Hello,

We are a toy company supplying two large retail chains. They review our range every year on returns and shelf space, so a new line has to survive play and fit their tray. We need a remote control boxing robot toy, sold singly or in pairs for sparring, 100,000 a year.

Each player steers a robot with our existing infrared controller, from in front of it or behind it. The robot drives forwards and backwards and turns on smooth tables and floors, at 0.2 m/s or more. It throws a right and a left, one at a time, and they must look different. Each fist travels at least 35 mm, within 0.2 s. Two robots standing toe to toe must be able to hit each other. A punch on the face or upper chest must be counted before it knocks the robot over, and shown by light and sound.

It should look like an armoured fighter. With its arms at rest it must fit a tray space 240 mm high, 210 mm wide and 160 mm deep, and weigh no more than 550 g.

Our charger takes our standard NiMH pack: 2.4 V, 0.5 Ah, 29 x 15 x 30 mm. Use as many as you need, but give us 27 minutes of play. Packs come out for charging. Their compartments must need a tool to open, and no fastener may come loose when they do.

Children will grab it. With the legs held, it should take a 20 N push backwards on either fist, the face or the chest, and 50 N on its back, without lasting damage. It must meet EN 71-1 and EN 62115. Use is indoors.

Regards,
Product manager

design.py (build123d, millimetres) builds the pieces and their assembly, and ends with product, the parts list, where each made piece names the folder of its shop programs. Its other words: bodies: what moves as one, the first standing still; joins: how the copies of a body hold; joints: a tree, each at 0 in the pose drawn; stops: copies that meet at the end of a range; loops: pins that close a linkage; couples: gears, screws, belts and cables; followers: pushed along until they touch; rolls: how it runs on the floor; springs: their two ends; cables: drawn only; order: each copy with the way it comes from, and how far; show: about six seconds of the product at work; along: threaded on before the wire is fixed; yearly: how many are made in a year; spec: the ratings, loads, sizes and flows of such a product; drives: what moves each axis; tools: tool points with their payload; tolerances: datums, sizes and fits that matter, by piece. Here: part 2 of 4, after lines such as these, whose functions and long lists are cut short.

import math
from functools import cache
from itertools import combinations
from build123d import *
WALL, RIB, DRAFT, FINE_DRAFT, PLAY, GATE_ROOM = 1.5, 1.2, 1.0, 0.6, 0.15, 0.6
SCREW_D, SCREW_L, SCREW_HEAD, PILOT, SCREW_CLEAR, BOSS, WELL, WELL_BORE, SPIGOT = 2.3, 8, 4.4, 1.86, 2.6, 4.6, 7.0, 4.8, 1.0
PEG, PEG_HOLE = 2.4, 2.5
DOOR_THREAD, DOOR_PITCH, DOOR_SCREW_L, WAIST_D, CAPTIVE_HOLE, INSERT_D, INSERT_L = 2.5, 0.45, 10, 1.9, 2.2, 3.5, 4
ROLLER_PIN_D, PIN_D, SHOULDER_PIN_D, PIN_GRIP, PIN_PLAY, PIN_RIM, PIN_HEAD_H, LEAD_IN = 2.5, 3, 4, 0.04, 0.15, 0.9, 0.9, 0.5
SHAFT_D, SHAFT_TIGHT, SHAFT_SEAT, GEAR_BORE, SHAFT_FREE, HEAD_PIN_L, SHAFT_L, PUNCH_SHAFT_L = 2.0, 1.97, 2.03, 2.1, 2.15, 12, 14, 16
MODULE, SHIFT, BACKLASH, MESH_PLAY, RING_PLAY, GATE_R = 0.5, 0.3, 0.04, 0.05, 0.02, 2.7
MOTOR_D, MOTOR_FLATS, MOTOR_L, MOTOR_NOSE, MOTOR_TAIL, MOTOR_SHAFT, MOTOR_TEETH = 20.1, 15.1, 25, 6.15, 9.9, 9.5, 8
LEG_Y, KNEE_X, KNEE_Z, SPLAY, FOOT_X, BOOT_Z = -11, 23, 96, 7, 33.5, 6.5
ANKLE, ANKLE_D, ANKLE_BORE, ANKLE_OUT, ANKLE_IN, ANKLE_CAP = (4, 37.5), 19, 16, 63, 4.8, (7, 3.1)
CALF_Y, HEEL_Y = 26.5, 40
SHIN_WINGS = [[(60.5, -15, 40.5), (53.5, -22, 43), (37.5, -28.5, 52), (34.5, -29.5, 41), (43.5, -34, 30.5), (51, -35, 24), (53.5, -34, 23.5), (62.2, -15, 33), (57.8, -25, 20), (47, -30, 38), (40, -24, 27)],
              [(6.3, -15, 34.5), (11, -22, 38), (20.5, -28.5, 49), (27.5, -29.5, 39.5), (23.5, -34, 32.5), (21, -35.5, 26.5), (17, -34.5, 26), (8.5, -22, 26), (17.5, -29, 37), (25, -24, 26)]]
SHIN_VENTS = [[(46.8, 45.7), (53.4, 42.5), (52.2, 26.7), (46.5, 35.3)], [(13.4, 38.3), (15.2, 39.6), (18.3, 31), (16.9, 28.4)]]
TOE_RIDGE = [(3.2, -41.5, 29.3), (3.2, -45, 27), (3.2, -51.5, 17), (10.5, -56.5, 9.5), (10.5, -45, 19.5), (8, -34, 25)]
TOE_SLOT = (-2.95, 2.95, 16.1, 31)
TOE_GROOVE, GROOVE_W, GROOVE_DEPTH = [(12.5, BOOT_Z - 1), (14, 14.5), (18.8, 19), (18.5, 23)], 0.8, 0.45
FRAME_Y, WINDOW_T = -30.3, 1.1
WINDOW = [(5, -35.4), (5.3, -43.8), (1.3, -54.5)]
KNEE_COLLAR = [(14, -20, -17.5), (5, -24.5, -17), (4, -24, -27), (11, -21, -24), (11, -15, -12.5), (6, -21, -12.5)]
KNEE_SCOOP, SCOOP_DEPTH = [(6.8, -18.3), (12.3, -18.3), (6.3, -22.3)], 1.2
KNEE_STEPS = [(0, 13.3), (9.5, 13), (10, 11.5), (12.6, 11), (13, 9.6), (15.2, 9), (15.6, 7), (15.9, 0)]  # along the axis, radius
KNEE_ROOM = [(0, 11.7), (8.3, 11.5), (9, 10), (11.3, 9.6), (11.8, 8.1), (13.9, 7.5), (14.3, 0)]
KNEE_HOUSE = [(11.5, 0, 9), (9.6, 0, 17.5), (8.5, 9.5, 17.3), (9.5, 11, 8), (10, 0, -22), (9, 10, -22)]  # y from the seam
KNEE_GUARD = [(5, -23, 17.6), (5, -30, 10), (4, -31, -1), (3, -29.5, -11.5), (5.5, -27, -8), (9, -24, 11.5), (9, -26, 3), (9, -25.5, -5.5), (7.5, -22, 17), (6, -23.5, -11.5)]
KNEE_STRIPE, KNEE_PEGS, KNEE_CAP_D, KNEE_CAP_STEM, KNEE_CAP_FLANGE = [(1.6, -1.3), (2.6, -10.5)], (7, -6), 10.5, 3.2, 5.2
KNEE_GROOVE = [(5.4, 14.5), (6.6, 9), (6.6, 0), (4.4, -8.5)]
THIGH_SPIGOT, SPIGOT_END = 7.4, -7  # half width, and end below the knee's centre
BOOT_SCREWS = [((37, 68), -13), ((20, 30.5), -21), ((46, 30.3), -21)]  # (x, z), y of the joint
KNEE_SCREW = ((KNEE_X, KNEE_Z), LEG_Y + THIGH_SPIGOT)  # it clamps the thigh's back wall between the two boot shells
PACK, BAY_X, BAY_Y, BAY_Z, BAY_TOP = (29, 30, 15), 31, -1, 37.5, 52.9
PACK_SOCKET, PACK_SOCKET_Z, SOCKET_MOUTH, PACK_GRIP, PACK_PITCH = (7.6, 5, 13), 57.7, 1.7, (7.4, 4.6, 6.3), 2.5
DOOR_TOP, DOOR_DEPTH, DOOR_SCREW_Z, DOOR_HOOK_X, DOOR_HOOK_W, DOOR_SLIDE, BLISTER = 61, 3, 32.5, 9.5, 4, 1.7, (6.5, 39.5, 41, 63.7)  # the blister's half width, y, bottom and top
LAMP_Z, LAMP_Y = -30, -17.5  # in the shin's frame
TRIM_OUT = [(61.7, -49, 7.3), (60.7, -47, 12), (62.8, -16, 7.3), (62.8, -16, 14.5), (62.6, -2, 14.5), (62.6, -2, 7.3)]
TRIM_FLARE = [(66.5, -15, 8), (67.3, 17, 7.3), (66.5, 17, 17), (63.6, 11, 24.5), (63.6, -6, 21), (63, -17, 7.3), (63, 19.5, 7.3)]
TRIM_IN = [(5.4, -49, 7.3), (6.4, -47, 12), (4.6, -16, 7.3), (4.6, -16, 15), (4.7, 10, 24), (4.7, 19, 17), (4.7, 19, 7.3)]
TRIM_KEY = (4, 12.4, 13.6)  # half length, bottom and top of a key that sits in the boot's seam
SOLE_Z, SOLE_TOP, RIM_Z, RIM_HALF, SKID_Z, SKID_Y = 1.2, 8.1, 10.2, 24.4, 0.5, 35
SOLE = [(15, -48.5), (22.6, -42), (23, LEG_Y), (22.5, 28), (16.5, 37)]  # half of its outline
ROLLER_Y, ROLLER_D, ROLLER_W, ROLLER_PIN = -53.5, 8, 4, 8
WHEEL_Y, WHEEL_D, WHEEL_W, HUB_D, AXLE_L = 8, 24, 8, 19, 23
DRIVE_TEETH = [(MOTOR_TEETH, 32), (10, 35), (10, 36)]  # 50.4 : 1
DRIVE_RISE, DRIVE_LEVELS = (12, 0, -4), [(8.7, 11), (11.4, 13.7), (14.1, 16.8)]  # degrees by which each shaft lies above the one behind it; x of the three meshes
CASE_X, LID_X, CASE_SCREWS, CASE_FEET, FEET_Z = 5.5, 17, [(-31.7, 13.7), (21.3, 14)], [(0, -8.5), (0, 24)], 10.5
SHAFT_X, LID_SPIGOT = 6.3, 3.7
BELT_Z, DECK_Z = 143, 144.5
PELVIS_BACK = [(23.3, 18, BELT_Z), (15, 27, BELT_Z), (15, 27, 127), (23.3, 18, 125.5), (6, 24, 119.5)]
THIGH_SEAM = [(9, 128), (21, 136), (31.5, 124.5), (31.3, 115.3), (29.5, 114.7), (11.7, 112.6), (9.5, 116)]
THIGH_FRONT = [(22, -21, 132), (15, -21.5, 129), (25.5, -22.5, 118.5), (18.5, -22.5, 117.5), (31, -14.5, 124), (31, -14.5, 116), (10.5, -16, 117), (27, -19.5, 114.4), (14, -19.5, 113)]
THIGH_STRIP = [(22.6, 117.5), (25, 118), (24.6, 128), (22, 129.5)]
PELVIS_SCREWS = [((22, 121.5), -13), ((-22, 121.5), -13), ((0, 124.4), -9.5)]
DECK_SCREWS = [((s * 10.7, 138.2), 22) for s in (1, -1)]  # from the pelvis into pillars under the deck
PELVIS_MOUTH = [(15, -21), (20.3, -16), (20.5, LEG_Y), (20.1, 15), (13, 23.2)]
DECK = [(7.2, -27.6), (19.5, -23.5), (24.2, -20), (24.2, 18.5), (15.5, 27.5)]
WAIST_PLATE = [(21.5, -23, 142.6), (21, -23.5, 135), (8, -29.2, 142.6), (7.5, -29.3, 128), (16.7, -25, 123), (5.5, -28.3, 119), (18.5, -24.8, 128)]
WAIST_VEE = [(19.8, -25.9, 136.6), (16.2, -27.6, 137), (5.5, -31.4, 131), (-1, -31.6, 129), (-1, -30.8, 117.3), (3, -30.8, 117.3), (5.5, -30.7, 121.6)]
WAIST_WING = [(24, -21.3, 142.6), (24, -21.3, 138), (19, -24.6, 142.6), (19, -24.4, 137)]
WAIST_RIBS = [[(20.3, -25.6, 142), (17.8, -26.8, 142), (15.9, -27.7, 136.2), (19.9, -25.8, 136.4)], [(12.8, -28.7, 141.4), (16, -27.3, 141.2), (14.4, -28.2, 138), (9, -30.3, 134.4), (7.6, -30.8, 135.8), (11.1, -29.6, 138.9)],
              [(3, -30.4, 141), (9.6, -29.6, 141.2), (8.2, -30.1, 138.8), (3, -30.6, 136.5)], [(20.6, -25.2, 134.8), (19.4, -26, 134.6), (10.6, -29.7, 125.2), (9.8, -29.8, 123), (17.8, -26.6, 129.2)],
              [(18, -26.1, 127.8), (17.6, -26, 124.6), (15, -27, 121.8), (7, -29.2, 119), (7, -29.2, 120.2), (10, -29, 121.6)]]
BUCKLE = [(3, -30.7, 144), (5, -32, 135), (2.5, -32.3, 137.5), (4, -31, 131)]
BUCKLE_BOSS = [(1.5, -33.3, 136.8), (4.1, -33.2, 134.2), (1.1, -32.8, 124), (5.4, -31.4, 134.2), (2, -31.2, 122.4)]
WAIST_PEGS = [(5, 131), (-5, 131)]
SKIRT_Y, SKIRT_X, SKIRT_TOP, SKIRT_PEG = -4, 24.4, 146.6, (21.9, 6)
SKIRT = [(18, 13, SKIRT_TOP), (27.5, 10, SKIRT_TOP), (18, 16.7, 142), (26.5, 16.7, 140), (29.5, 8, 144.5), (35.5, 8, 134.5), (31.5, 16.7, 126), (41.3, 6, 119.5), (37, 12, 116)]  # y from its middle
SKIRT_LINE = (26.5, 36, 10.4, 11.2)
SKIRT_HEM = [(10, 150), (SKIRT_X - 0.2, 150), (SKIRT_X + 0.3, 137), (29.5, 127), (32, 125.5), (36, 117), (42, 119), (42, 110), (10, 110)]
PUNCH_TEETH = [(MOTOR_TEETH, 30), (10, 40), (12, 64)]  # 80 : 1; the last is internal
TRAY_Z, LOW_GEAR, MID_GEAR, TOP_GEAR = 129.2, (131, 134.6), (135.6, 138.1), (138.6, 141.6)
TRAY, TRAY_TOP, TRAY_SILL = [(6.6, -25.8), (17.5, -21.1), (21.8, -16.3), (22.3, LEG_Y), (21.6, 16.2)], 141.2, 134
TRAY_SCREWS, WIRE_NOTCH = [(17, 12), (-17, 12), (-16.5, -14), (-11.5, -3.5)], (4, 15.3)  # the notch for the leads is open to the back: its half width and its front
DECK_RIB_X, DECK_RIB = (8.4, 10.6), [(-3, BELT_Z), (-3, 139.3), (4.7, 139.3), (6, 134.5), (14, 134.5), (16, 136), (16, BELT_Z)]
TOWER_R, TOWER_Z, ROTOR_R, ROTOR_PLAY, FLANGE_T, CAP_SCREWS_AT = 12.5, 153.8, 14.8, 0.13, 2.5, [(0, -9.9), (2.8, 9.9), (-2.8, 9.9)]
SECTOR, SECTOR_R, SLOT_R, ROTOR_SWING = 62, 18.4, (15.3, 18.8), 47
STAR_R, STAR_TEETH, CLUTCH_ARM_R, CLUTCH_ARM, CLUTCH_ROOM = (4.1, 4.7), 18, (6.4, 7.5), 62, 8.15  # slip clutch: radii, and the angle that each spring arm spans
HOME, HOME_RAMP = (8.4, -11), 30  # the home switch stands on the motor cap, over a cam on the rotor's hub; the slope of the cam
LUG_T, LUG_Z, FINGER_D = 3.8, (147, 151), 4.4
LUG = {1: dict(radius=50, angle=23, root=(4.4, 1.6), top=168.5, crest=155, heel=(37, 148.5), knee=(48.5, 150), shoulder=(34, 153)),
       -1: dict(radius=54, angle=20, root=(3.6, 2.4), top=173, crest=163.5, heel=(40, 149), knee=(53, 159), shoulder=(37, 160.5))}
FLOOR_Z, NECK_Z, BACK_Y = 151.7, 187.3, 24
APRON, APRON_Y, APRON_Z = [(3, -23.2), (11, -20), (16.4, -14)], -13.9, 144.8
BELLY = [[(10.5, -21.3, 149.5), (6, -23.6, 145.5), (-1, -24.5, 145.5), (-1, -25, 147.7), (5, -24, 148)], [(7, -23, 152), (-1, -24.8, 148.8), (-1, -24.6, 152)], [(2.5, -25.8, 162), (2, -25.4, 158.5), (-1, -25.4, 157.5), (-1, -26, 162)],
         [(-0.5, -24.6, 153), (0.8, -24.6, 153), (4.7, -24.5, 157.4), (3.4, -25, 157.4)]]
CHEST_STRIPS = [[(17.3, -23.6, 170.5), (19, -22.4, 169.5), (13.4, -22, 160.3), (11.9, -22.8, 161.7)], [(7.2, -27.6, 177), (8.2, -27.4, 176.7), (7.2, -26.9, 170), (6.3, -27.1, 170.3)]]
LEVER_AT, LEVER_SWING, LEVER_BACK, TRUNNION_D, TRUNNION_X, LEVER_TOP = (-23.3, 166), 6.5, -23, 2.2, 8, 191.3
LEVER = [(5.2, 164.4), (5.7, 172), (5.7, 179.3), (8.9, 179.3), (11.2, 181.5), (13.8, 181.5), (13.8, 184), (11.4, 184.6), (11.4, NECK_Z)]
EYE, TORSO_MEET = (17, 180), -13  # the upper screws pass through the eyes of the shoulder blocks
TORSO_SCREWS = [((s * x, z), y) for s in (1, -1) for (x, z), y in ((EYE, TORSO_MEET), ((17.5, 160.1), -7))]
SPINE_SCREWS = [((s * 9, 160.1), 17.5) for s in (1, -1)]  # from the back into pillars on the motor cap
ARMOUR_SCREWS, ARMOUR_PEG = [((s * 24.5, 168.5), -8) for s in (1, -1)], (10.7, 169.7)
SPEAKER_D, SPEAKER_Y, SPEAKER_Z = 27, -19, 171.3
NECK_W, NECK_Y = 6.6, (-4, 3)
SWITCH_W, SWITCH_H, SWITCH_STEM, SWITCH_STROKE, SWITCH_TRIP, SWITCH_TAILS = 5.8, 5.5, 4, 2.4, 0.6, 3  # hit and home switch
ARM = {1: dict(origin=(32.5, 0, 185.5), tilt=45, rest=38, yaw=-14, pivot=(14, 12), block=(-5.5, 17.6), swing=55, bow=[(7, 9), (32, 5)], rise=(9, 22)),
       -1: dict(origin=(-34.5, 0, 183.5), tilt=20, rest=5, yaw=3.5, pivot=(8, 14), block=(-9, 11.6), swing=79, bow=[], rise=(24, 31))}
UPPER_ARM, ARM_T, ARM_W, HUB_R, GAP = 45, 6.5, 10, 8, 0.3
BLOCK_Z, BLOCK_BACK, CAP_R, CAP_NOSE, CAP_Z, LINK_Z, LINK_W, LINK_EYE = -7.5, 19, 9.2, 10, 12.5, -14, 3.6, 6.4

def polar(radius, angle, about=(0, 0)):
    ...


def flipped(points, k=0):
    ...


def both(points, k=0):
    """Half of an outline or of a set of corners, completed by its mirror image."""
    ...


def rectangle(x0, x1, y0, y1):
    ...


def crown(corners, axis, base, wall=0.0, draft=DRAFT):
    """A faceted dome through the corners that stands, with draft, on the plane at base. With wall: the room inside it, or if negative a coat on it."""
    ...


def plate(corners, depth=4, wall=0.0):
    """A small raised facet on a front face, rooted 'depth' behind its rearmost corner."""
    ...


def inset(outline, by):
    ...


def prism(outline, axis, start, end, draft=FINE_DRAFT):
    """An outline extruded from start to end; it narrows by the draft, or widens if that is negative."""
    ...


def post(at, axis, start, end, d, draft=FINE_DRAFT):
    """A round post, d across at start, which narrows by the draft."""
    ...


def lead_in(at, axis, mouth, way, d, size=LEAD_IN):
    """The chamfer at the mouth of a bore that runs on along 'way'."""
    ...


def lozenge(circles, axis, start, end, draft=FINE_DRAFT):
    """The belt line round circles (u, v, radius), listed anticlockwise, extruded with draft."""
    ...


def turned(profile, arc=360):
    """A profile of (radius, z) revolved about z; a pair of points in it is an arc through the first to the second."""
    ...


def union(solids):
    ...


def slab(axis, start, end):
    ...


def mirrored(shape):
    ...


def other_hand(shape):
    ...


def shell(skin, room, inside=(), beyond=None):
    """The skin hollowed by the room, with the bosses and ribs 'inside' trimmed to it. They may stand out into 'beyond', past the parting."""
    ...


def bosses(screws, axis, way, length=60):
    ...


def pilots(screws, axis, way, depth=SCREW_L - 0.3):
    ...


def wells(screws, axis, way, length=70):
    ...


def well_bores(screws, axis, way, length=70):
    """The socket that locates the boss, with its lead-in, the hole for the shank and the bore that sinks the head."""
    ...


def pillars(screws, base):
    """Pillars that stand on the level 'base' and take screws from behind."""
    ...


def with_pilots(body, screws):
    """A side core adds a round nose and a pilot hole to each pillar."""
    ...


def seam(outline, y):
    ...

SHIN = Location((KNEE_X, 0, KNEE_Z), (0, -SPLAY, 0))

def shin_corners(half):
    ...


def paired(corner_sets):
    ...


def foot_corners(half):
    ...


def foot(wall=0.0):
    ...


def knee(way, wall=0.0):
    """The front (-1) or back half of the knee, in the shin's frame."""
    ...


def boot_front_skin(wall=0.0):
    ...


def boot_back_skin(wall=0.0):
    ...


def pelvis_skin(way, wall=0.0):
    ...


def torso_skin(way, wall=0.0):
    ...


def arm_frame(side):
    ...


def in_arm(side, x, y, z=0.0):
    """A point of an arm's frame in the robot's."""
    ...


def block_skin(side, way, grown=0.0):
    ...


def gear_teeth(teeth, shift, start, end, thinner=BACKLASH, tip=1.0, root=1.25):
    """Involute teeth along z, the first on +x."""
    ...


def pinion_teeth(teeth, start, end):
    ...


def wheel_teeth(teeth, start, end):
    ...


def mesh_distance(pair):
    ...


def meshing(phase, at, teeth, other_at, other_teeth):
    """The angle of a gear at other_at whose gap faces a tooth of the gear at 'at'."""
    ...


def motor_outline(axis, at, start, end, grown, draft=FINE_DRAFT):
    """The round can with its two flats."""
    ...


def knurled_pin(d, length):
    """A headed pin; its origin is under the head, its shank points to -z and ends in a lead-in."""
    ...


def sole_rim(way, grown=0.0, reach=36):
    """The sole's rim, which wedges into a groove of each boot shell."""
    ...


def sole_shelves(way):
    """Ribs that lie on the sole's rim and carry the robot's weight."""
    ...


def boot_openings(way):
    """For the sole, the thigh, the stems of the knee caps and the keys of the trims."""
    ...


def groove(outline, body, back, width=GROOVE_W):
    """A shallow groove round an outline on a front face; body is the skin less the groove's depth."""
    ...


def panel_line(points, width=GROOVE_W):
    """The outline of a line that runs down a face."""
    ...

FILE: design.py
@cache
def make_left_boot_front():
    collar = lambda wall: crown(shin_corners(KNEE_COLLAR), "y", LEG_Y, wall)
    scoops = lambda grown, draft: [prism(inset(outline, -grown), "y", -18, -27, draft).moved(SHIN) for outline in paired([KNEE_SCOOP])]
    lamp_shelf = prism(rectangle(-5, 5, LAMP_Z - RIB, LAMP_Z), "y", LAMP_Y + 2, -35, -FINE_DRAFT).moved(SHIN)
    (x, z), meet = BOOT_SCREWS[1]
    linings = [(patch & collar(0)) - collar(0).moved(Pos(0, SCOOP_DEPTH + WALL, 0)) for patch in scoops(1, -FINE_DRAFT)]
    knee_boss = [(KNEE_SCREW[0], KNEE_SCREW[1] - WALL)]
    web = prism(rectangle(x - 2, x + 2, z - 4.5, z), "y", meet - SPIGOT - 0.2, -45, -FINE_DRAFT)
    with BuildPart() as part:
        add(shell(boot_front_skin(), boot_front_skin(WALL), [*bosses(BOOT_SCREWS + knee_boss, "y", -1), *sole_shelves(-1), lamp_shelf, web, *linings], slab("y", LEG_Y, 0)))
        add([*pilots(BOOT_SCREWS, "y", -1), *pilots(knee_boss, "y", -1, 14), *boot_openings(-1)], mode=Mode.SUBTRACT)
        # Notch for the toe roller and its fork
        add(prism([(FOOT_X + x, y) for x, y in both([(5.2, ROLLER_Y - 3), (5.5, SOLE[0][1] + 1)])], "z", 0, SOLE_TOP + 0.8, 0), mode=Mode.SUBTRACT)
        # Window, seat of the lamp and holes for the knee guard's pegs
        in_shin = [prism(both(WINDOW), "y", FRAME_Y + 3, FRAME_Y - 1, -FINE_DRAFT), prism([(-1.52, LAMP_Y - 1.55), (1.52, LAMP_Y - 1.55), (1.6, LAMP_Y + 3), (-1.6, LAMP_Y + 3)], "z", LAMP_Z - 2, LAMP_Z + 1, 0),
                   *(post((0, z), "y", -19.5, -30, PEG_HOLE, 0) for z in KNEE_PEGS)]
        add([s.moved(SHIN) for s in in_shin], mode=Mode.SUBTRACT)
        # Scoops beside the knee's tab, the vents, the slot round the toe's bar and the panel lines on the toe
        add([scoop - collar(SCOOP_DEPTH) for scoop in scoops(0, -DRAFT)], mode=Mode.SUBTRACT)
        outer, inner = (crown(wing, "y", LEG_Y, GROOVE_DEPTH) for wing in SHIN_WINGS)
        add([groove(SHIN_VENTS[0], outer, -17), prism(SHIN_VENTS[1], "y", -20, -40, -FINE_DRAFT) - inner,
             groove([(FOOT_X + x, z) for x, z in rectangle(*TOE_SLOT)], plate(foot_corners(TOE_RIDGE), 6, GROOVE_DEPTH), -42)], mode=Mode.SUBTRACT)
        line = panel_line(TOE_GROOVE, GROOVE_W * 0.6)
        add([prism([(FOOT_X + s * x, z) for x, z in line], "y", -35, -62, -FINE_DRAFT) - foot(GROOVE_DEPTH) for s in (1, -1)], mode=Mode.SUBTRACT)
    return part.part


def bay(grown, start, end):
    half = PACK[0] / 2 + 0.2 + grown
    return prism(rectangle(BAY_X - half, BAY_X + half, BAY_Z - grown, BAY_TOP + grown), "y", start, end, -FINE_DRAFT)


@cache
def boot_back_body():
    """The back shell before the side cores add the ankle seats."""
    insert, (knee_at, knee_y), (wide, high, _) = (BAY_X, DOOR_SCREW_Z), KNEE_SCREW, PACK_SOCKET
    # Two ribs carry the knee's side walls on under the calf's roof
    knee_ribs = [prism(rectangle(s * (KNEE_HOUSE[5][0] - 1), s * (KNEE_HOUSE[5][0] + 0.1), -29.5, -17), "y", LEG_Y + 2.5, CALF_Y, -FINE_DRAFT).moved(SHIN) for s in (1, -1)]
    inside = [*wells(BOOT_SCREWS, "y", 1), post(knee_at, "y", knee_y, 20, WELL, -FINE_DRAFT), *knee_ribs, *sole_shelves(1), bay(WALL, BAY_Y - WALL, CALF_Y + 1),
              post(insert, "y", CALF_Y - INSERT_L - 2.7, CALF_Y, 2 * INSERT_D + 0.4, -FINE_DRAFT)]
    with BuildPart() as part:
        add(shell(boot_back_skin(), boot_back_skin(WALL), inside, slab("y", -40, LEG_Y)))
        add([*well_bores(BOOT_SCREWS, "y", 1), *well_bores([KNEE_SCREW], "y", 1)[2:], *boot_openings(1), bay(0, BAY_Y, CALF_Y + 1), post(insert, "y", CALF_Y, CALF_Y - INSERT_L - 1.5, INSERT_D, 0)], mode=Mode.SUBTRACT)
        # Windows for the pack's socket and the door's hooks
        windows = [rectangle(-wide / 2 - 0.1, wide / 2 + 0.1, PACK_SOCKET_Z - high / 2 - 0.1, PACK_SOCKET_Z + high / 2 + 0.1),
                   *(rectangle(s * (DOOR_HOOK_X - DOOR_HOOK_W / 2 - PLAY), s * (DOOR_HOOK_X + DOOR_HOOK_W / 2 + PLAY), DOOR_TOP - WALL - DOOR_SLIDE - 0.2, DOOR_TOP + 0.1) for s in (1, -1))]
        add([prism([(BAY_X + x, z) for x, z in window], "y", CALF_Y - WALL, CALF_Y, 0) for window in windows], mode=Mode.SUBTRACT)
    return part.part


@cache
def make_left_boot_back():
    with BuildPart() as part:
        add(boot_back_body())
        for face, way in ((ANKLE_OUT, -1), (ANKLE_IN, 1)):
            add(post(ANKLE, "x", face, face + way * (5.5 if way < 0 else 2), ANKLE_D, -FINE_DRAFT) - boot_back_skin(WALL))
            add(post(ANKLE, "x", face - way, face + way * 7, ANKLE_BORE), mode=Mode.SUBTRACT)
    return part.part


def make_right_boot_front():
    return other_hand(make_left_boot_front())


def make_right_boot_back():
    return other_hand(make_left_boot_back())


def make_shin_window():
    """In the shin's frame; its flange is cemented behind the frame."""
    with BuildPart() as part:
        add(prism(inset(both(WINDOW), -0.65), "y", FRAME_Y + WALL, FRAME_Y + WALL + WINDOW_T, 0))
        add(prism(inset(both(WINDOW), 0.1), "y", FRAME_Y + WALL, FRAME_Y + WALL - WINDOW_T, DRAFT))
    return part.part


def make_knee_guard():
    """In the shin's frame."""
    skin, room, coat = (crown(both(KNEE_GUARD), "y", LEG_Y - 4, wall) for wall in (0, WALL, -0.4))
    with BuildPart() as part:
        add(shell(skin, room))
        add(coat & prism(both(KNEE_STRIPE), "y", -29, -33, DRAFT))
        add([prism(line, "y", -23, -33, -FINE_DRAFT) - crown(both(KNEE_GUARD), "y", LEG_Y - 4, GROOVE_DEPTH) for line in paired([panel_line(KNEE_GROOVE)])], mode=Mode.SUBTRACT)
        add([knee(-1), prism(rectangle(-20, 20, 14, 25), "y", LEG_Y - KNEE_HOUSE[2][1], 0, -DRAFT)], mode=Mode.SUBTRACT)
        add([post((0, z), "y", -21.5, -29.3, PEG - 0.05, -FINE_DRAFT) for z in KNEE_PEGS])
    return part.part


@cache
def knee_cap_body(dished=False):
    """Its stem lies in the knee's seam, and the flange on it is trapped behind the wall."""
    r, stem, flange, wall = KNEE_CAP_D / 2, KNEE_CAP_STEM / 2, KNEE_CAP_FLANGE / 2, KNEE_STEPS[-1][0] - KNEE_ROOM[-1][0]
    face = [(r - 1.6, 2), (r - 1.9, 1.3), (1.9, 1.3), (1.6, 2)] if dished else []
    return turned([(0, -wall - 1.5), (flange - 0.3, -wall - 1.45), (flange, -wall - 1.15), (flange, -wall - 0.25), (stem, -wall - 0.15), (stem, -0.03), (r, 0.03), (r - 0.1, 1.4), (r - 0.7, 2), *face, (0, 2)])


def make_knee_cap():
    return knee_cap_body(True)


def ankle_cap(face):
    """A cap with a spigot for the ankle's bore; face is its profile from the rim to the middle and back inside."""
    r = ANKLE_BORE / 2 - 0.08
    return turned([(r - RIB, -2), (r - 0.3, -2), (r - 0.02, -1.6), (r, 0), (ANKLE_D / 2, 0), *face])


def make_outer_ankle_cap():
    r, h = ANKLE_D / 2, ANKLE_CAP[0]
    return ankle_cap([(r - 0.1, h - 4), (r - 2.7, h - 0.4), (r - 4.5, h - 0.4), (r - 4.7, h), (0, h), (0, h - 1.8), (r - 3.6, h - 1.8), (r - 2.9, h - 3.5)])


def make_inner_ankle_cap():
    r, h = ANKLE_D / 2, ANKLE_CAP[1]
    return ankle_cap([(r - 0.1, 1.2), (r - 0.8, 1.9), (r - 4.3, 1.9), (r - 4.6, h), (r - 6, h), (r - 6.3, 2), (0, 2), (0, 0.4), (r - 2.85, 0.4)])


def trim_key(skin, side):
    """It passes through the boot's wall and sets the trim, which is cemented to both shells."""
    reach, low, high = TRIM_KEY
    root, tip = FOOT_X + side * 34, FOOT_X + side * 26
    return prism(rectangle(LEG_Y - reach - 0.05, LEG_Y + reach + 0.05, low - 0.05, high + 0.05), "x", root, tip) & skin


@cache
def make_left_outer_trim():
    with BuildPart() as part:
        add([crown(TRIM_OUT, "x", 56), crown(TRIM_FLARE, "x", 56)])
        add([crown(TRIM_FLARE, "x", 56, WALL), boot_front_skin(), boot_back_skin()], mode=Mode.SUBTRACT)
        add(trim_key(crown(TRIM_FLARE, "x", 56), 1))
    return part.part


@cache
def make_left_inner_trim():
    with BuildPart() as part:
        add(crown(TRIM_IN, "x", 11))
        add([boot_front_skin(), boot_back_skin()], mode=Mode.SUBTRACT)
        add(trim_key(crown(TRIM_IN, "x", 11), -1))
    return part.part


def make_right_outer_trim():
    return other_hand(make_left_outer_trim())


def make_right_inner_trim():
    return other_hand(make_left_inner_trim())


def make_battery_door():
    """Its x is from the bay's middle. With its screw undone it slides down off its two hooks."""
    half, face, seat, screw = PACK[0] / 2 + 1.9, CALF_Y + DOOR_DEPTH + WALL, CALF_Y + DOOR_SCREW_L - INSERT_L, (0, DOOR_SCREW_Z)
    tub = both([(half - 2, BAY_Z - 1.7), (half, BAY_Z + 0.3), (half, DOOR_TOP - 4), (half - 3, DOOR_TOP)])
    spine, top, low, high = BLISTER
    blister = both([(spine - 1.5, low), (spine, low + 1.5), (spine, high - 1.5), (spine - 1.5, high)])
    with BuildPart() as part:
        add([prism(tub, "y", CALF_Y, face, DRAFT), prism(blister, "y", CALF_Y, top, DRAFT), lozenge([(*screw, 3.2), (0, BAY_Z - 1, 3.2)], "y", CALF_Y, seat, DRAFT)])
        add([prism(inset(tub, WALL), "y", CALF_Y, face - WALL, DRAFT), prism(inset(blister, WALL), "y", CALF_Y, top - WALL, DRAFT)], mode=Mode.SUBTRACT)
        for s in (1, -1):
            x0, x1 = s * (DOOR_HOOK_X - DOOR_HOOK_W / 2), s * (DOOR_HOOK_X + DOOR_HOOK_W / 2)
            add([prism(rectangle(x0, x1, DOOR_TOP - WALL, DOOR_TOP), "y", CALF_Y, CALF_Y - 3, 0), prism(rectangle(x0, x1, DOOR_TOP - WALL, DOOR_TOP + DOOR_SLIDE - 0.2), "y", CALF_Y - WALL - 0.1, CALF_Y - 3, 0)])
        # The screw's whole thread draws back into this bore, so that the door is free to slide
        add([post(screw, "y", CALF_Y, CALF_Y + INSERT_L + 0.7, DOOR_THREAD + 0.4), post(screw, "y", CALF_Y, seat, CAPTIVE_HOLE, 0)], mode=Mode.SUBTRACT)
    return part.part


# Wheel drive, the same in both boots. Shafts as (y, z): axle, second gear, first gear, motor
DRIVE_SHAFTS = [(WHEEL_Y, WHEEL_D / 2)]
for pair, rise in zip(DRIVE_TEETH[::-1], DRIVE_RISE):
    DRIVE_SHAFTS.append(polar(mesh_distance(pair), 180 - rise, DRIVE_SHAFTS[-1]))
DRIVE_PHASES = [0]
for (small, large), at, other in zip(DRIVE_TEETH[::-1], DRIVE_SHAFTS, DRIVE_SHAFTS[1:]):
    DRIVE_PHASES.append(meshing(DRIVE_PHASES[-1], at, large, other, small))
FORK = (ROLLER_W / 2 + 0.25, ROLLER_PIN / 2)


@cache
def sole_body():
    """The sole before a side core pierces the roller's fork."""
    outline, floor = both(SOLE), SOLE_Z + WALL
    motor_y, motor_z = DRIVE_SHAFTS[3]
    fork = prism([*(polar(2.6, a, (ROLLER_Y, ROLLER_D / 2)) for a in range(90, 271, 30)), *((SOLE[0][1] + 2, ROLLER_D / 2 + s * 2.6) for s in (-1, 1))], "x", -9, 9, 0)
    with BuildPart() as part:
        add([sole_rim(-1, reach=30), sole_rim(1)])
        add(prism(outline, "z", SOLE_TOP + 0.6, SOLE_Z, 2))
        add(prism(inset(outline, WALL), "z", RIM_Z + 1, floor, 2), mode=Mode.SUBTRACT)
        add([fork & prism(rectangle(s * FORK[0], s * FORK[1], -70, SOLE[0][1] + 1), "z", ROLLER_D / 2, ROLLER_D / 2 + way * 3, DRAFT) for s in (1, -1) for way in (1, -1)])
        # Bosses for the gearbox, the rib that keeps the motor in its socket, and the heel skid
        add(bosses([(at, FEET_Z) for at in CASE_FEET], "z", -1, FEET_Z - floor))
        add(prism(rectangle(CASE_X - MOTOR_L - GAP, -SOLE[2][0] + 1, motor_y - 0.8, motor_y + 0.8), "z", floor, motor_z - MOTOR_TAIL / 2 - 0.2))
        add(lozenge([(-8, SKID_Y, 1.5), (8, SKID_Y, 1.5)], "z", SOLE_Z, SKID_Z, 25))
        add([*pilots([(at, FEET_Z) for at in CASE_FEET], "z", -1), prism(rectangle(CASE_X - MOTOR_L - 2.4, -20, motor_y - 5, motor_y + 5), "z", motor_z - MOTOR_TAIL / 2 - 0.2, RIM_Z + 1, 0)], mode=Mode.SUBTRACT)
        # Opening for the wheel and the belly of the gearbox
        opening = [(-WHEEL_W / 2 - 1, WHEEL_Y - 9), (CASE_X - 1, WHEEL_Y - 9), (CASE_X - 1, -10), (LID_X + WALL + 0.6, -10), (LID_X + WALL + 0.6, WHEEL_Y + 9), (-WHEEL_W / 2 - 1, WHEEL_Y + 9)]
        add(prism(opening, "z", floor, 0, 0), mode=Mode.SUBTRACT)
    return part.part


def make_sole():
    with BuildPart() as part:
        add(sole_body())
        add(post((ROLLER_Y, ROLLER_D / 2), "x", -9, 9, ROLLER_PIN_D - PIN_GRIP, 0), mode=Mode.SUBTRACT)
    return part.part


def make_toe_roller():
    r, half, bore = ROLLER_D / 2, ROLLER_W / 2, ROLLER_PIN_D / 2 + 0.1
    return turned([(bore, -half), (r - 0.6, -half), (r, 0.6 - half), (r, half - 0.6), (r - 0.6, half), (bore, half)])


def case_outline(less=0.0):
    axle, second, first, motor = DRIVE_SHAFTS
    (front_y, front_z), (rear_y, rear_z) = CASE_SCREWS
    reach = [MODULE * (large / 2 + 1 - SHIFT) + 0.4 + RIB for _, large in DRIVE_TEETH]
    circles = [(*axle, reach[2]), (rear_y - 2.2, rear_z, 5.4), (*axle, reach[2]), (*second, reach[1]), (*first, reach[0]), (front_y + 2.2, front_z, 5.4), (*first, reach[0])]
    return [(y, z, r - less) for y, z, r in circles]


def make_wheel_gearbox_case():
    (axle, second, first, motor), floor = DRIVE_SHAFTS, CASE_X + WALL
    low, middle = (level[0] - 0.2 for level in DRIVE_LEVELS[:2])
    screws = [(at, LID_X) for at in CASE_SCREWS]
    with BuildPart() as part:
        add([lozenge(case_outline(), "x", CASE_X, LID_X), motor_outline("x", motor, CASE_X, floor, RIB + 0.1), motor_outline("x", motor, CASE_X, CASE_X - 7, RIB + 0.1)])
        add([lozenge(case_outline(RIB), "x", LID_X, floor), motor_outline("x", motor, CASE_X, CASE_X - 8, 0.08, -FINE_DRAFT)], mode=Mode.SUBTRACT)
        add([*bosses(screws, "x", -1, LID_X - floor), post(first, "x", floor, low, 4.4), post(second, "x", floor, middle, 4.2), post(axle, "x", floor, low + 1.7, 6.8)])
        # Spigots set the lid; a socket centres the axle gear until the axle is pressed in
        add([post(at, "x", LID_X, LID_X + 0.9, LID_SPIGOT, 0) for at in CASE_SCREWS])
        add(post(axle, "x", low, low + 2, 4.6, -3), mode=Mode.SUBTRACT)
        # Slotted feet for the screws into the sole
        for x, y in CASE_FEET:
            slotted = prism([(u, y + v) for u, v in both([(CASE_X, 3.4), (x - 2.6, 3.2), (x - 2.6, 1.4), (x + 1.3, 1.3)], 1)], "z", 0, 20, 0)
            add([slotted & prism(rectangle(y - 4, y + 4, FEET_Z - 0.05, FEET_Z + WALL + 0.05), "x", CASE_X, x - 3), post((y, FEET_Z + WALL / 2), "x", CASE_X, floor, 7.6)])
        add([*pilots(screws, "x", -1, LID_X - floor), post(motor, "x", 0, floor, MOTOR_NOSE + 0.1, 0), post(axle, "x", 0, low, SHAFT_FREE, 0)], mode=Mode.SUBTRACT)
        add([s for at, top in ((first, low), (second, middle)) for s in (post(at, "x", top, SHAFT_X, SHAFT_SEAT, 0), lead_in(at, "x", top, -1, SHAFT_SEAT, 0.3))], mode=Mode.SUBTRACT)
    return part.part


def make_wheel_gearbox_lid():
    """A round socket at the back and a slot in front take the case's spigots."""
    (front_y, front_z), rear = CASE_SCREWS
    end, r = SHAFT_X + SHAFT_L + 0.2, LID_SPIGOT / 2 + 0.02
    with BuildPart() as part:
        add(lozenge(case_outline(0.1), "x", LID_X, LID_X + WALL))
        add([*(post(at, "x", LID_X + WALL, end + 0.9, 4.4, 3) for at in DRIVE_SHAFTS[:3]), *(post(at, "x", LID_X + WALL, LID_X + SPIGOT + WALL, 6, 3) for at in CASE_SCREWS)])
        add([s for at, d in zip(DRIVE_SHAFTS, (SHAFT_FREE, SHAFT_SEAT, SHAFT_SEAT)) for s in (post(at, "x", LID_X, end, d, 0), lead_in(at, "x", LID_X, 1, d))], mode=Mode.SUBTRACT)
        add([post(rear, "x", LID_X, LID_X + SPIGOT, 2 * r, 0), lozenge([(front_y + s * PLAY, front_z, r) for s in (-1, 1)], "x", LID_X, LID_X + SPIGOT, 0),
             *(post(at, "x", LID_X, end, SCREW_CLEAR, 0) for at in CASE_SCREWS)], mode=Mode.SUBTRACT)
        # A shallow ring clears the gate mark on the axle gear
        add(post(DRIVE_SHAFTS[0], "x", LID_X, LID_X + 0.3, 2 * GATE_R + 1.8, 20) - post(DRIVE_SHAFTS[0], "x", LID_X, LID_X + 0.3, 2 * GATE_R - 1.4, -20), mode=Mode.SUBTRACT)
    return part.part


def gear(sections, bore):
    """Toothed rings and hubs, stacked along z round one bore, which has a lead-in below."""
    with BuildPart() as part:
        add(sections)
        box = part.part.bounding_box()
        add([post((0, 0), "z", box.min.Z - 1, box.max.Z + 1, bore, 0), lead_in((0, 0), "z", round(box.min.Z, 2), 1, bore, 0.3)], mode=Mode.SUBTRACT)
    return part.part


def make_first_wheel_gear():
    (a, b), (_, c), (_, d) = DRIVE_LEVELS
    return gear([wheel_teeth(DRIVE_TEETH[0][1], a, b), pinion_teeth(DRIVE_TEETH[1][0], b, c + 0.2), post((0, 0), "z", c + 0.2, d, 3.9)], GEAR_BORE)


def make_second_wheel_gear():
    _, (b, c), (_, d) = DRIVE_LEVELS
    return gear([wheel_teeth(DRIVE_TEETH[1][1], b, c), pinion_teeth(DRIVE_TEETH[2][0], c, d)], GEAR_BORE)


def make_axle_gear():
    (a, _), _, (b, c) = DRIVE_LEVELS
    return gear([post((0, 0), "z", b, a, 4.4), wheel_teeth(DRIVE_TEETH[2][1], b, c)], SHAFT_TIGHT)


def make_wheel_hub():
    r, half = HUB_D / 2, WHEEL_W / 2
    return turned([(SHAFT_TIGHT / 2, -half), (2.4, -half), (2.5, -0.75), (r - 1.4, -0.75), (r - 1.3, -half), (r + 1, -half), (r + 1, 1 - half), (r + 0.05, 1 - half), (r - 0.05, half - 0.4), (r - 0.3, half), (r - 1.3, half),
                   (r - 1.4, 0.75), (2.5, 0.75), (2.4, CASE_X - 0.2), (SHAFT_FREE / 2 + 0.1, CASE_X - 0.2), (SHAFT_FREE / 2, 1.8), (SHAFT_TIGHT / 2, 1.5)])


def make_tyre():
    r, bore, half = WHEEL_D / 2, HUB_D / 2 - 0.3, WHEEL_W / 2
    return turned([(bore, 1 - half), (r - 0.7, 1 - half), (r, 1.7 - half), (r, half - 0.7), (r - 0.7, half), (bore, half)])


def make_axle():
    return knurled_pin(SHAFT_D, AXLE_L)


def make_roller_pin():
    return knurled_pin(ROLLER_PIN_D, ROLLER_PIN)

# Pelvis
def pelvis_room(way):
    """It is open at the top for the punch gearbox."""
    return union([pelvis_skin(way, WALL), prism(both(PELVIS_MOUTH), "z", TRAY_TOP - 1, BELT_Z + 1, 0)])


def thigh_openings(way):
    """The thighs' ends take the knee screws and let the wires through."""
    bore = THIGH_SPIGOT - WALL - 0.3
    thigh = [prism(rectangle(-bore, bore, SPIGOT_END - 1, SPIGOT_END + 2), "y", LEG_Y, LEG_Y + way * bore, 2),
             post((0, 0), "y", LEG_Y + way * 4, LEG_Y + way * 9, SCREW_CLEAR if way > 0 else BOSS + 0.4, 0)]
    return [*(s.moved(SHIN) for s in thigh), *(mirrored(s.moved(SHIN)) for s in thigh)]


def make_pelvis_front():
    with BuildPart() as part:
        add(shell(pelvis_skin(-1), pelvis_room(-1), bosses(PELVIS_SCREWS, "y", -1), slab("y", LEG_Y, 0)))
        add([crown(thigh, "y", LEG_Y, -0.5) & prism(strip, "y", -19.7, -25, DRAFT) - crown(thigh, "y", LEG_Y, 0.5) for thigh, strip in zip(paired([seam(THIGH_SEAM, LEG_Y) + THIGH_FRONT]), paired([THIGH_STRIP]))])
        add([*pilots(PELVIS_SCREWS, "y", -1), *thigh_openings(-1), *(post(at, "y", -25, -30, PEG_HOLE, 0) for at in WAIST_PEGS)], mode=Mode.SUBTRACT)
    return part.part


def make_pelvis_back():
    hips, others = PELVIS_SCREWS[:2], PELVIS_SCREWS[2:] + DECK_SCREWS
    (_, z), meet = others[0]
    web = prism(rectangle(-2, 2, 115, z - 1), "y", meet - SPIGOT, 40, -FINE_DRAFT)
    with BuildPart() as part:
        add(shell(pelvis_skin(1), pelvis_room(1), [*wells(hips, "y", 1, 18), *wells(others, "y", 1), web], slab("y", -40, LEG_Y)))
        add([*well_bores(hips, "y", 1, 18), *well_bores(others, "y", 1), *thigh_openings(1)], mode=Mode.SUBTRACT)
        # A tongue closes the deck's notch behind the leads
        add(prism(rectangle(PLAY - WIRE_NOTCH[0], WIRE_NOTCH[0] - PLAY, BELT_Z - 1, DECK_Z), "y", PELVIS_MOUTH[-1][1], PELVIS_BACK[1][1]))
    return part.part


def make_waist_plate():
    with BuildPart() as part:
        add([crown(both(WAIST_PLATE), "y", -21), *(crown(c, "y", -19) for c in paired([WAIST_WING]))])
        add([plate(c, 2.6) for c in (*paired([WAIST_VEE, *WAIST_RIBS]), both(BUCKLE), both(BUCKLE_BOSS))])
        add([crown(both(WAIST_PLATE), "y", -21, 1.8), pelvis_skin(-1), prism(inset(both(DECK), -PLAY), "z", BELT_Z - PLAY, DECK_Z + 1, 0)], mode=Mode.SUBTRACT)
        add([post(at, "y", -26.2, -28.5, PEG, 0) for at in WAIST_PEGS])
    return part.part


def make_hip_skirt():
    """Its y is from its middle; a tab with two pegs hangs it from the deck."""
    x, y = SKIRT_PEG
    with BuildPart() as part:
        add(shell(crown(both(SKIRT, 1), "z", 112), crown(both(SKIRT, 1), "z", 112, 2)))
        add(prism(SKIRT_HEM, "y", -30, 30, 0), mode=Mode.SUBTRACT)
        add([prism(line, "z", 124, 150, -FINE_DRAFT) - crown(both(SKIRT, 1), "z", 112, GROOVE_DEPTH) for line in (rectangle(*SKIRT_LINE), flipped(rectangle(*SKIRT_LINE), 1))], mode=Mode.SUBTRACT)
        add(prism(rectangle(x - 2, SKIRT_X + 1, -y - 2.5, y + 2.5), "z", DECK_Z, SKIRT_TOP, 0))
        add([post((x, s * y), "z", DECK_Z, BELT_Z + 0.15, PEG, 0) for s in (1, -1)])
    return part.part


# Punch drive. The clutch lies ahead of the motor, the first gear to the left between them
CLUTCH_AT = (0, -(MODULE * (PUNCH_TEETH[2][1] - PUNCH_TEETH[2][0]) / 2 - RING_PLAY))
NEAR, FAR = mesh_distance(PUNCH_TEETH[0]), mesh_distance(PUNCH_TEETH[1])
PUNCH_GEAR_AT = polar(NEAR, -90 + math.degrees(math.acos((NEAR ** 2 + CLUTCH_AT[1] ** 2 - FAR ** 2) / (2 * NEAR * -CLUTCH_AT[1]))))
CLUTCH_PHASE = -90
PUNCH_GEAR_PHASE = meshing(CLUTCH_PHASE, CLUTCH_AT, PUNCH_TEETH[1][1], PUNCH_GEAR_AT, PUNCH_TEETH[1][0])
PUNCH_MOTOR_PHASE = meshing(PUNCH_GEAR_PHASE, PUNCH_GEAR_AT, PUNCH_TEETH[0][1], (0, 0), MOTOR_TEETH)
TRAY_FLOOR, PUNCH_SHAFT_Z, STAR_Z, CAP_TOP = TRAY_Z + WALL, 127.9, LOW_GEAR[0] + RIB + 0.05, TOWER_Z + FLANGE_T
CAP_SCREWS = [(at, TOWER_Z) for at in CAP_SCREWS_AT]


def sector(inner, outer, half_angle, start, end, draft=FINE_DRAFT):
    """Part of a ring that reaches half_angle to each side of straight ahead."""
    less = abs(end - start) * math.tan(math.radians(draft))
    ring = turned([(inner, start), (outer, start), (outer - less, end), (inner + less, end)])
    return (ring & prism([(0, 0), *(polar(60, -90 + half_angle * k / 2) for k in range(-2, 3))], "z", start, end, draft)).solid()


def make_gear_tray():
    """Its rim lies under the lip of the pelvis. It ends in a low sill, short of the leads and the deck's pillars."""
    shafts, seat = (CLUTCH_AT, PUNCH_GEAR_AT), LOW_GEAR[0] - 0.1
    x, y = TRAY[-1]
    with BuildPart() as part:
        add([prism(both(TRAY), "z", TRAY_TOP, TRAY_Z), *(post(at, "z", TRAY_Z, PUNCH_SHAFT_Z - 0.9, 4.4, 3) for at in shafts)])
        add([prism(inset(both(TRAY), RIB), "z", TRAY_TOP, TRAY_FLOOR), prism(rectangle(RIB + 0.6 - x, x - RIB - 0.6, y - 3, y + 1), "z", TRAY_TOP, TRAY_SILL, 3)], mode=Mode.SUBTRACT)
        add([post(at, "z", TRAY_FLOOR, seat, 4, 0) for at in shafts])
        # Sockets that set the deck's bosses
        add([post(at, "z", TRAY_FLOOR, TRAY_FLOOR + 1.5, WELL, 2) for at in TRAY_SCREWS])
        add([s for at in TRAY_SCREWS for s in (post(at, "z", TRAY_FLOOR, TRAY_FLOOR + 2, BOSS + 0.2, -2), lead_in(at, "z", TRAY_FLOOR + 1.5, -1, BOSS + 0.25, 0.4))], mode=Mode.SUBTRACT)
        add([*(s for at in shafts for s in (post(at, "z", PUNCH_SHAFT_Z, seat, SHAFT_SEAT, 0), lead_in(at, "z", seat, -1, SHAFT_SEAT, 0.3))),
             *(post(at, "z", TRAY_Z, TRAY_FLOOR, SCREW_CLEAR, 0) for at in TRAY_SCREWS)], mode=Mode.SUBTRACT)
        # A shallow ring clears the gate mark on the clutch wheel
        add(post(CLUTCH_AT, "z", TRAY_FLOOR, TRAY_FLOOR - GAP, 2 * GATE_R + 1.8, 20) - post(CLUTCH_AT, "z", TRAY_FLOOR, TRAY_FLOOR - GAP, 2 * GATE_R - 1.4, -20), mode=Mode.SUBTRACT)
    return part.part


def wire_notch(start, end):
    half, front = WIRE_NOTCH
    return lozenge([(half - 2, front + 2, 2), (half - 2, 40, 2), (2 - half, 40, 2), (2 - half, front + 2, 2)], "z", start, end, 0)


@cache
def deck_body():
    """The top of the belt, with the motor's tower; the ends of its curved slot stop the rotor."""
    screws, (inner, outer) = [(at, TRAY_FLOOR) for at in TRAY_SCREWS], DECK_RIB_X
    bearings = ((CLUTCH_AT, TOP_GEAR[1] + 0.2), (PUNCH_GEAR_AT, MID_GEAR[1] + 0.3))
    with BuildPart() as part:
        add([prism(both(DECK), "z", BELT_Z, DECK_Z, DRAFT), post((0, 0), "z", DECK_Z, TOWER_Z, 2 * TOWER_R), *bosses(screws, "z", 1, BELT_Z - TRAY_FLOOR), *pillars(DECK_SCREWS, BELT_Z)])
        # Ribs carry the tower across the slot's ends to the pillars and the rear screws, and tie the front rim to them
        add([prism(rectangle(s * inner, s * outer, -30, 30), "z", BELT_Z, TRAY_FLOOR) & prism(DECK_RIB, "x", -20, 20, 0) for s in (1, -1)])
        add([prism(rectangle(math.copysign(inner + 1, x), x, y - 1, y + 1), "z", BELT_Z, DECK_RIB[3][1] + 0.5) for x, y in TRAY_SCREWS[:2]])
        add([prism(rectangle(s * (SLOT_R[1] + 0.05), s * (SLOT_R[1] + 1.15), -15, TRAY_SCREWS[0][1]), "z", BELT_Z, LOW_GEAR[1] + 1) for s in (1, -1)])
        add([post(at, "z", BELT_Z, end, d) for (at, end), d in zip(bearings, (4.2, 4.4))])
        add([motor_outline("z", (0, 0), DECK_Z, TOWER_Z + 1, 0.08, -FINE_DRAFT), post((0, 0), "z", BELT_Z, DECK_Z, MOTOR_NOSE + 0.1, 0), wire_notch(BELT_Z, DECK_Z),
             sector(*SLOT_R, SECTOR + ROTOR_SWING + 0.3, BELT_Z - 0.5, DECK_Z + 0.5, 0), *pilots(screws, "z", 1, BELT_Z - TRAY_FLOOR), *pilots(CAP_SCREWS, "z", -1)], mode=Mode.SUBTRACT)
        add([s for at, end in bearings for s in (post(at, "z", end, PUNCH_SHAFT_Z + PUNCH_SHAFT_L + 0.2, SHAFT_SEAT, 0), lead_in(at, "z", end, 1, SHAFT_SEAT))], mode=Mode.SUBTRACT)
        add([post((s * SKIRT_PEG[0], SKIRT_Y + t * SKIRT_PEG[1]), "z", BELT_Z, DECK_Z, PEG_HOLE, 0) for s in (1, -1) for t in (1, -1)], mode=Mode.SUBTRACT)
    return part.part


def make_waist_deck():
    return with_pilots(deck_body(), DECK_SCREWS)


def make_punch_gear():
    return gear([pinion_teeth(PUNCH_TEETH[1][0], LOW_GEAR[0], MID_GEAR[0]), wheel_teeth(PUNCH_TEETH[0][1], *MID_GEAR)], GEAR_BORE)


def make_clutch_wheel():
    """Two spring arms hold their noses in the pinion's star. They ride out at about 42 N mm either way, which is 0.22 N m at the rotor."""
    (low, top), (inner, outer), nose = LOW_GEAR, CLUTCH_ARM_R, STAR_R[0] + 0.1
    arm = [sector(inner, outer, (CLUTCH_ARM + 10) / 2, low, top).rotate(Axis.Z, 90 + (CLUTCH_ARM - 8) / 2), sector(inner, CLUTCH_ROOM + 0.3, 90 - CLUTCH_ARM, low, top).rotate(Axis.Z, 180),
           prism(both([(nose, 0.05), (nose + 1, 0.95), (inner + 0.3, 0.95)], 1), "z", low, top, 0)]
    with BuildPart() as part:
        add(wheel_teeth(PUNCH_TEETH[1][1], low, top))
        add(post((0, 0), "z", low, top, 2 * CLUTCH_ROOM, -FINE_DRAFT), mode=Mode.SUBTRACT)
        with PolarLocations(0, 2):
            add(arm)
        add([prism(rectangle(-1.8, 1.8, -inner - 0.3, inner + 0.3), "z", low, low + 1), post((0, 0), "z", low, low + 1, 6.8), post((0, 0), "z", low, low + RIB, 4, 0)])
        add([post((0, 0), "z", low, top, GEAR_BORE, 0), lead_in((0, 0), "z", low, 1, GEAR_BORE, 0.3)], mode=Mode.SUBTRACT)
    return part.part


def make_clutch_pinion():
    floor, top, pitch = STAR_Z, LOW_GEAR[1], 360 / STAR_TEETH
    star = [polar(r, pitch * (k + share)) for k in range(STAR_TEETH) for r, share in ((STAR_R[0], 0), (STAR_R[1], 0.35), (STAR_R[1], 0.65))]
    with BuildPart() as part:
        add([prism(star, "z", floor, top), post((0, 0), "z", top, MID_GEAR[1], MODULE * (PUNCH_TEETH[2][0] + 3.2), DRAFT), pinion_teeth(PUNCH_TEETH[2][0], MID_GEAR[1], TOP_GEAR[1])])
        add([post((0, 0), "z", floor, BELT_Z, GEAR_BORE, 0), lead_in((0, 0), "z", floor, 1, GEAR_BORE, 0.3)], mode=Mode.SUBTRACT)
    return part.part


def lug(side):
    """An arm of the rotor along +x: it leaves by the gap at the waist, climbs beside the chest and ends in a finger."""
    size, (low, high), (ahead, behind) = LUG[side], LUG_Z, LUG[side]["root"]
    r, knee, shoulder = size["radius"], size["knee"], size["shoulder"]
    blade = [(TOWER_R, low), (28, low), size["heel"], knee, (r + 1, knee[1] + 2), (r + 0.9, size["crest"]), (r - 7, size["crest"] - 1.5), shoulder, (27.5, high + 0.7), (25.5, high), (TOWER_R, high)]
    plan = [(x, side * y) for x, y in ((0, -ahead), (27, -ahead), (41, -LUG_T / 2 - 0.1), (70, -LUG_T / 2), (70, LUG_T / 2), (41, LUG_T / 2 + 0.1), (27, behind), (0, behind))]
    with BuildPart() as part:
        add(prism(blade, "y", -10, 10, 0) & prism(plan, "z", low, size["top"]))
        add(post((r, 0), "z", knee[1] + 1, size["top"], FINGER_D))
    return part.part


def home_cam():
    """The hub is cut down where it passes the home switch while the right arm is out, and stands full while the left is. The switch trips on the ramp between, with both at rest."""
    r, ramp, angle = 1.3, math.radians(HOME_RAMP), math.degrees(math.atan2(HOME[1], HOME[0]))
    tip = CAP_TOP - SWITCH_STEM
    touch, floor = (-r * math.sin(ramp), tip + SWITCH_TRIP + r * (1 - math.cos(ramp))), tip - 0.2
    slope = [(touch[0] + (touch[1] - z) / math.tan(ramp), z) for z in (floor, TOWER_Z)]
    wedge = prism(flipped([*slope, (8, TOWER_Z), (8, floor)]), "x", TOWER_R - 2, ROTOR_R + 1, 0).rotate(Axis.Z, angle)
    return [wedge, sector(TOWER_R - 1, ROTOR_R + 1, ROTOR_SWING / 2 - 4, floor, TOWER_Z, 0).rotate(Axis.Z, 90 + angle - ROTOR_SWING / 2 - 12)]


def make_punch_rotor():
    low, teeth = DECK_Z + 0.2, PUNCH_TEETH[2][1]
    gaps = gear_teeth(teeth, SHIFT, TOP_GEAR[0] - 1, low, thinner=-BACKLASH, tip=1.25, root=0.9).rotate(Axis.Z, -90)
    with BuildPart() as part:
        add(sector(SLOT_R[0], SECTOR_R, SECTOR, low, TOP_GEAR[0]))
        add(gaps, mode=Mode.SUBTRACT)
        add([sector(TOWER_R + 1, SLOT_R[1] + 0.4, SECTOR + 4, low, low + WALL), post((0, 0), "z", low, TOWER_Z - 0.2, 2 * ROTOR_R)])
        add([lug(side).rotate(Axis.Z, 90 - side * (90 - LUG[side]["angle"])) for side in (1, -1)])
        add([post((0, 0), "z", DECK_Z, TOWER_Z, 2 * (TOWER_R + ROTOR_PLAY)), lead_in((0, 0), "z", low, 1, 2 * (TOWER_R + ROTOR_PLAY) - 0.05), *home_cam()], mode=Mode.SUBTRACT)
    return part.part


@cache
def motor_cap_body():
    """Its bridge holds the motor down; its flange keeps the rotor on, and with its two pillars carries the torso."""
    top, (x, y), half = DECK_Z + MOTOR_L + GAP, HOME, SWITCH_W / 2 + 0.05
    (spine_x, spine_z), _ = SPINE_SCREWS[0]
    ring = post((0, 0), "z", CAP_TOP, top + WALL, MOTOR_D + 3.8)
    with BuildPart() as part:
        # The flange fills the torso, but for a flat in front that takes the gate
        add([torso_skin(way, WALL + PLAY) & slab("y", 0, end) & slab("z", TOWER_Z, CAP_TOP) for way, end in ((1, BACK_Y), (-1, -21.2))])
        add([ring & prism(rectangle(-20, 20, -6, 4), "z", CAP_TOP, top + WALL), *pillars(SPINE_SCREWS, CAP_TOP)])
        add([ring & prism(rectangle(s * (spine_x - 1.8), s * 20, 0, 20), "z", CAP_TOP, spine_z + BOSS / 2 + 0.1) for s in (1, -1)])
        # Cradle for the home switch
        add(prism(rectangle(x - half - 1.1, x + half + 1.1, y - half - 1.1, y + half - 0.3), "z", CAP_TOP, CAP_TOP + 3))
        add([prism(rectangle(x - half, x + half, y - half, y + half), "z", CAP_TOP, CAP_TOP + 3, -FINE_DRAFT), post(HOME, "z", TOWER_Z, CAP_TOP, 3.1, 0)], mode=Mode.SUBTRACT)
        add([motor_outline("z", (0, 0), top, TOWER_Z - 1, PLAY, -FINE_DRAFT), lozenge([(0, 0, MOTOR_TAIL / 2 + 0.1), (0, 9, MOTOR_TAIL / 2 + 0.1)], "z", top - 1, top + 2, 0) & slab("y", -3.5, 9),
             post((0, 0), "z", top - 1, top + 2, MOTOR_TAIL + 0.2, 0)], mode=Mode.SUBTRACT)
        add([wire_notch(TOWER_Z, CAP_TOP), *(post(at, "z", TOWER_Z, CAP_TOP, SCREW_CLEAR, 0) for at, _ in CAP_SCREWS)], mode=Mode.SUBTRACT)
    return part.part


def make_motor_cap():
    return with_pilots(motor_cap_body(), SPINE_SCREWS)


# Torso
def block_eye(side, way, grown=0.0):
    """The eye by which a shoulder block hangs on a torso screw."""
    x, _, z = in_arm(side, *((-2.8, 0, BLOCK_Z + 0.5) if side > 0 else (-8.3, 0, BLOCK_Z / 2)))
    return lozenge([(side * EYE[0], EYE[1], WELL / 2 + 1.7 + grown), (x, z, 2 + grown)], "y", 0, way * (2 + grown))


def torso_openings(way):
    """For the rotor's hub, the neck and the shoulder blocks."""
    neck = prism(rectangle(-NECK_W / 2 - 0.1, NECK_W / 2 + 0.1, NECK_Z - 3, NECK_Z + 1), "y", 0, NECK_Y[way > 0] + way * 0.1)
    return [post((0, 0), "z", FLOOR_Z - 1, TOWER_Z + 0.5, 2 * ROTOR_R + 1.2, 0), neck, *(s for side in (1, -1) for s in (block_skin(side, way, 0.1).moved(arm_frame(side)), block_eye(side, way, PLAY) & slab("x", side * 22.5, side * 40)))]


def floor_pads(way):
    """Ribs on the torso's floor, under the motor cap's flange."""
    return [prism(rectangle(s * 11, s * (11 + RIB), FLOOR_Z, TOWER_Z - 0.13), "y", way * 12, way * 30, -FINE_DRAFT) for s in (1, -1)]


def lever_room(top=NECK_Z):
    """The hit lever's outline with its play, and room for a gate mark at the wings' ends."""
    wing = max(x for x, _ in LEVER)
    return inset(both([*((x + (GATE_ROOM - GAP) * (x == wing), z) for x, z in LEVER[:-1]), (LEVER[-1][0], top)]), -GAP)


def make_torso_front():
    centre, (pivot_y, pivot_z), r = (0, SPEAKER_Z), LEVER_AT, TRUNNION_D / 2 + 0.08
    seat = post(centre, "y", SPEAKER_Y + 2, -40, SPEAKER_D + 2.4, -3) - post(centre, "y", SPEAKER_Y, 0, SPEAKER_D + 0.2, -FINE_DRAFT) - post(centre, "y", SPEAKER_Y, -40, SPEAKER_D - 2, 3)
    sleeves = [post(at, "y", meet + WALL, -40, WELL + 0.2, -FINE_DRAFT) for at, meet in ARMOUR_SCREWS]
    fins = [prism(rectangle(x - RIB / 2, x + RIB / 2, CAP_TOP + 0.1, z), "y", meet - 2, -30, -FINE_DRAFT) for (x, z), meet in TORSO_SCREWS[1::2]]
    saddles = [prism(rectangle(s * (LEVER[0][0] + 0.45), s * SPEAKER_D / 2, pivot_z - r - 1.1, pivot_z + r + 1.1), "y", pivot_y + r + 1.1, -40, -FINE_DRAFT) for s in (1, -1)]
    apron = [(x, y, z) for x, y in both(APRON) for z in (APRON_Z, FLOOR_Z + 1)]
    stop = LEVER_BACK + (NECK_Z - 0.3 - pivot_z) * math.tan(math.radians(LEVER_SWING))
    with BuildPart() as part:
        add(shell(torso_skin(-1), torso_skin(-1, WALL), [*bosses(TORSO_SCREWS, "y", -1), seat, *sleeves, *fins, *saddles, *floor_pads(-1)]))
        # The black band at the waist, and the ribs of belly and chest
        add(crown(apron, "y", APRON_Y) - prism(inset(both([*APRON, (20, -10)]), WALL), "z", APRON_Z - 1, FLOOR_Z + 0.6, 0))
        add(prism(rectangle(-APRON[2][0], APRON[2][0], FLOOR_Z - 0.05, FLOOR_Z + 1), "y", 0, -24, -FINE_DRAFT) & prism(inset(both([*APRON, (APRON[2][0], 1)]), 0.2), "z", APRON_Z, NECK_Z, 0))
        add([plate(c, 1.8) for c in paired(BELLY + CHEST_STRIPS)])
        add([*pilots(TORSO_SCREWS, "y", -1), *torso_openings(-1)], mode=Mode.SUBTRACT)
        # The wall ends blunt beside the right shoulder block
        add(prism(rectangle(0, 2 - ARM[-1]["block"][0], BLOCK_Z, -1), "y", 0, -6.2).moved(arm_frame(-1)), mode=Mode.SUBTRACT)
        add([s for at, meet in ARMOUR_SCREWS for s in (post(at, "y", meet, -30, BOSS + 2 * PLAY, -FINE_DRAFT), post(at, "y", meet - 1, meet + 2, SCREW_CLEAR, 0))], mode=Mode.SUBTRACT)
        # Window for the hit lever, whose back edge stops it, grooves for its trunnions, and holes for the armour's pegs
        add(prism(lever_room(LEVER_TOP), "y", stop, -32, -FINE_DRAFT), mode=Mode.SUBTRACT)
        add([post(LEVER_AT, "x", -TRUNNION_X - PLAY, TRUNNION_X + PLAY, 2 * r, 0), prism(rectangle(-TRUNNION_X - PLAY, TRUNNION_X + PLAY, pivot_z - r, pivot_z + r), "y", pivot_y, -30, -FINE_DRAFT)], mode=Mode.SUBTRACT)
        add([post(at, "y", -21, -30, PEG_HOLE, 0) for at in both([ARMOUR_PEG])], mode=Mode.SUBTRACT)
    return part.part
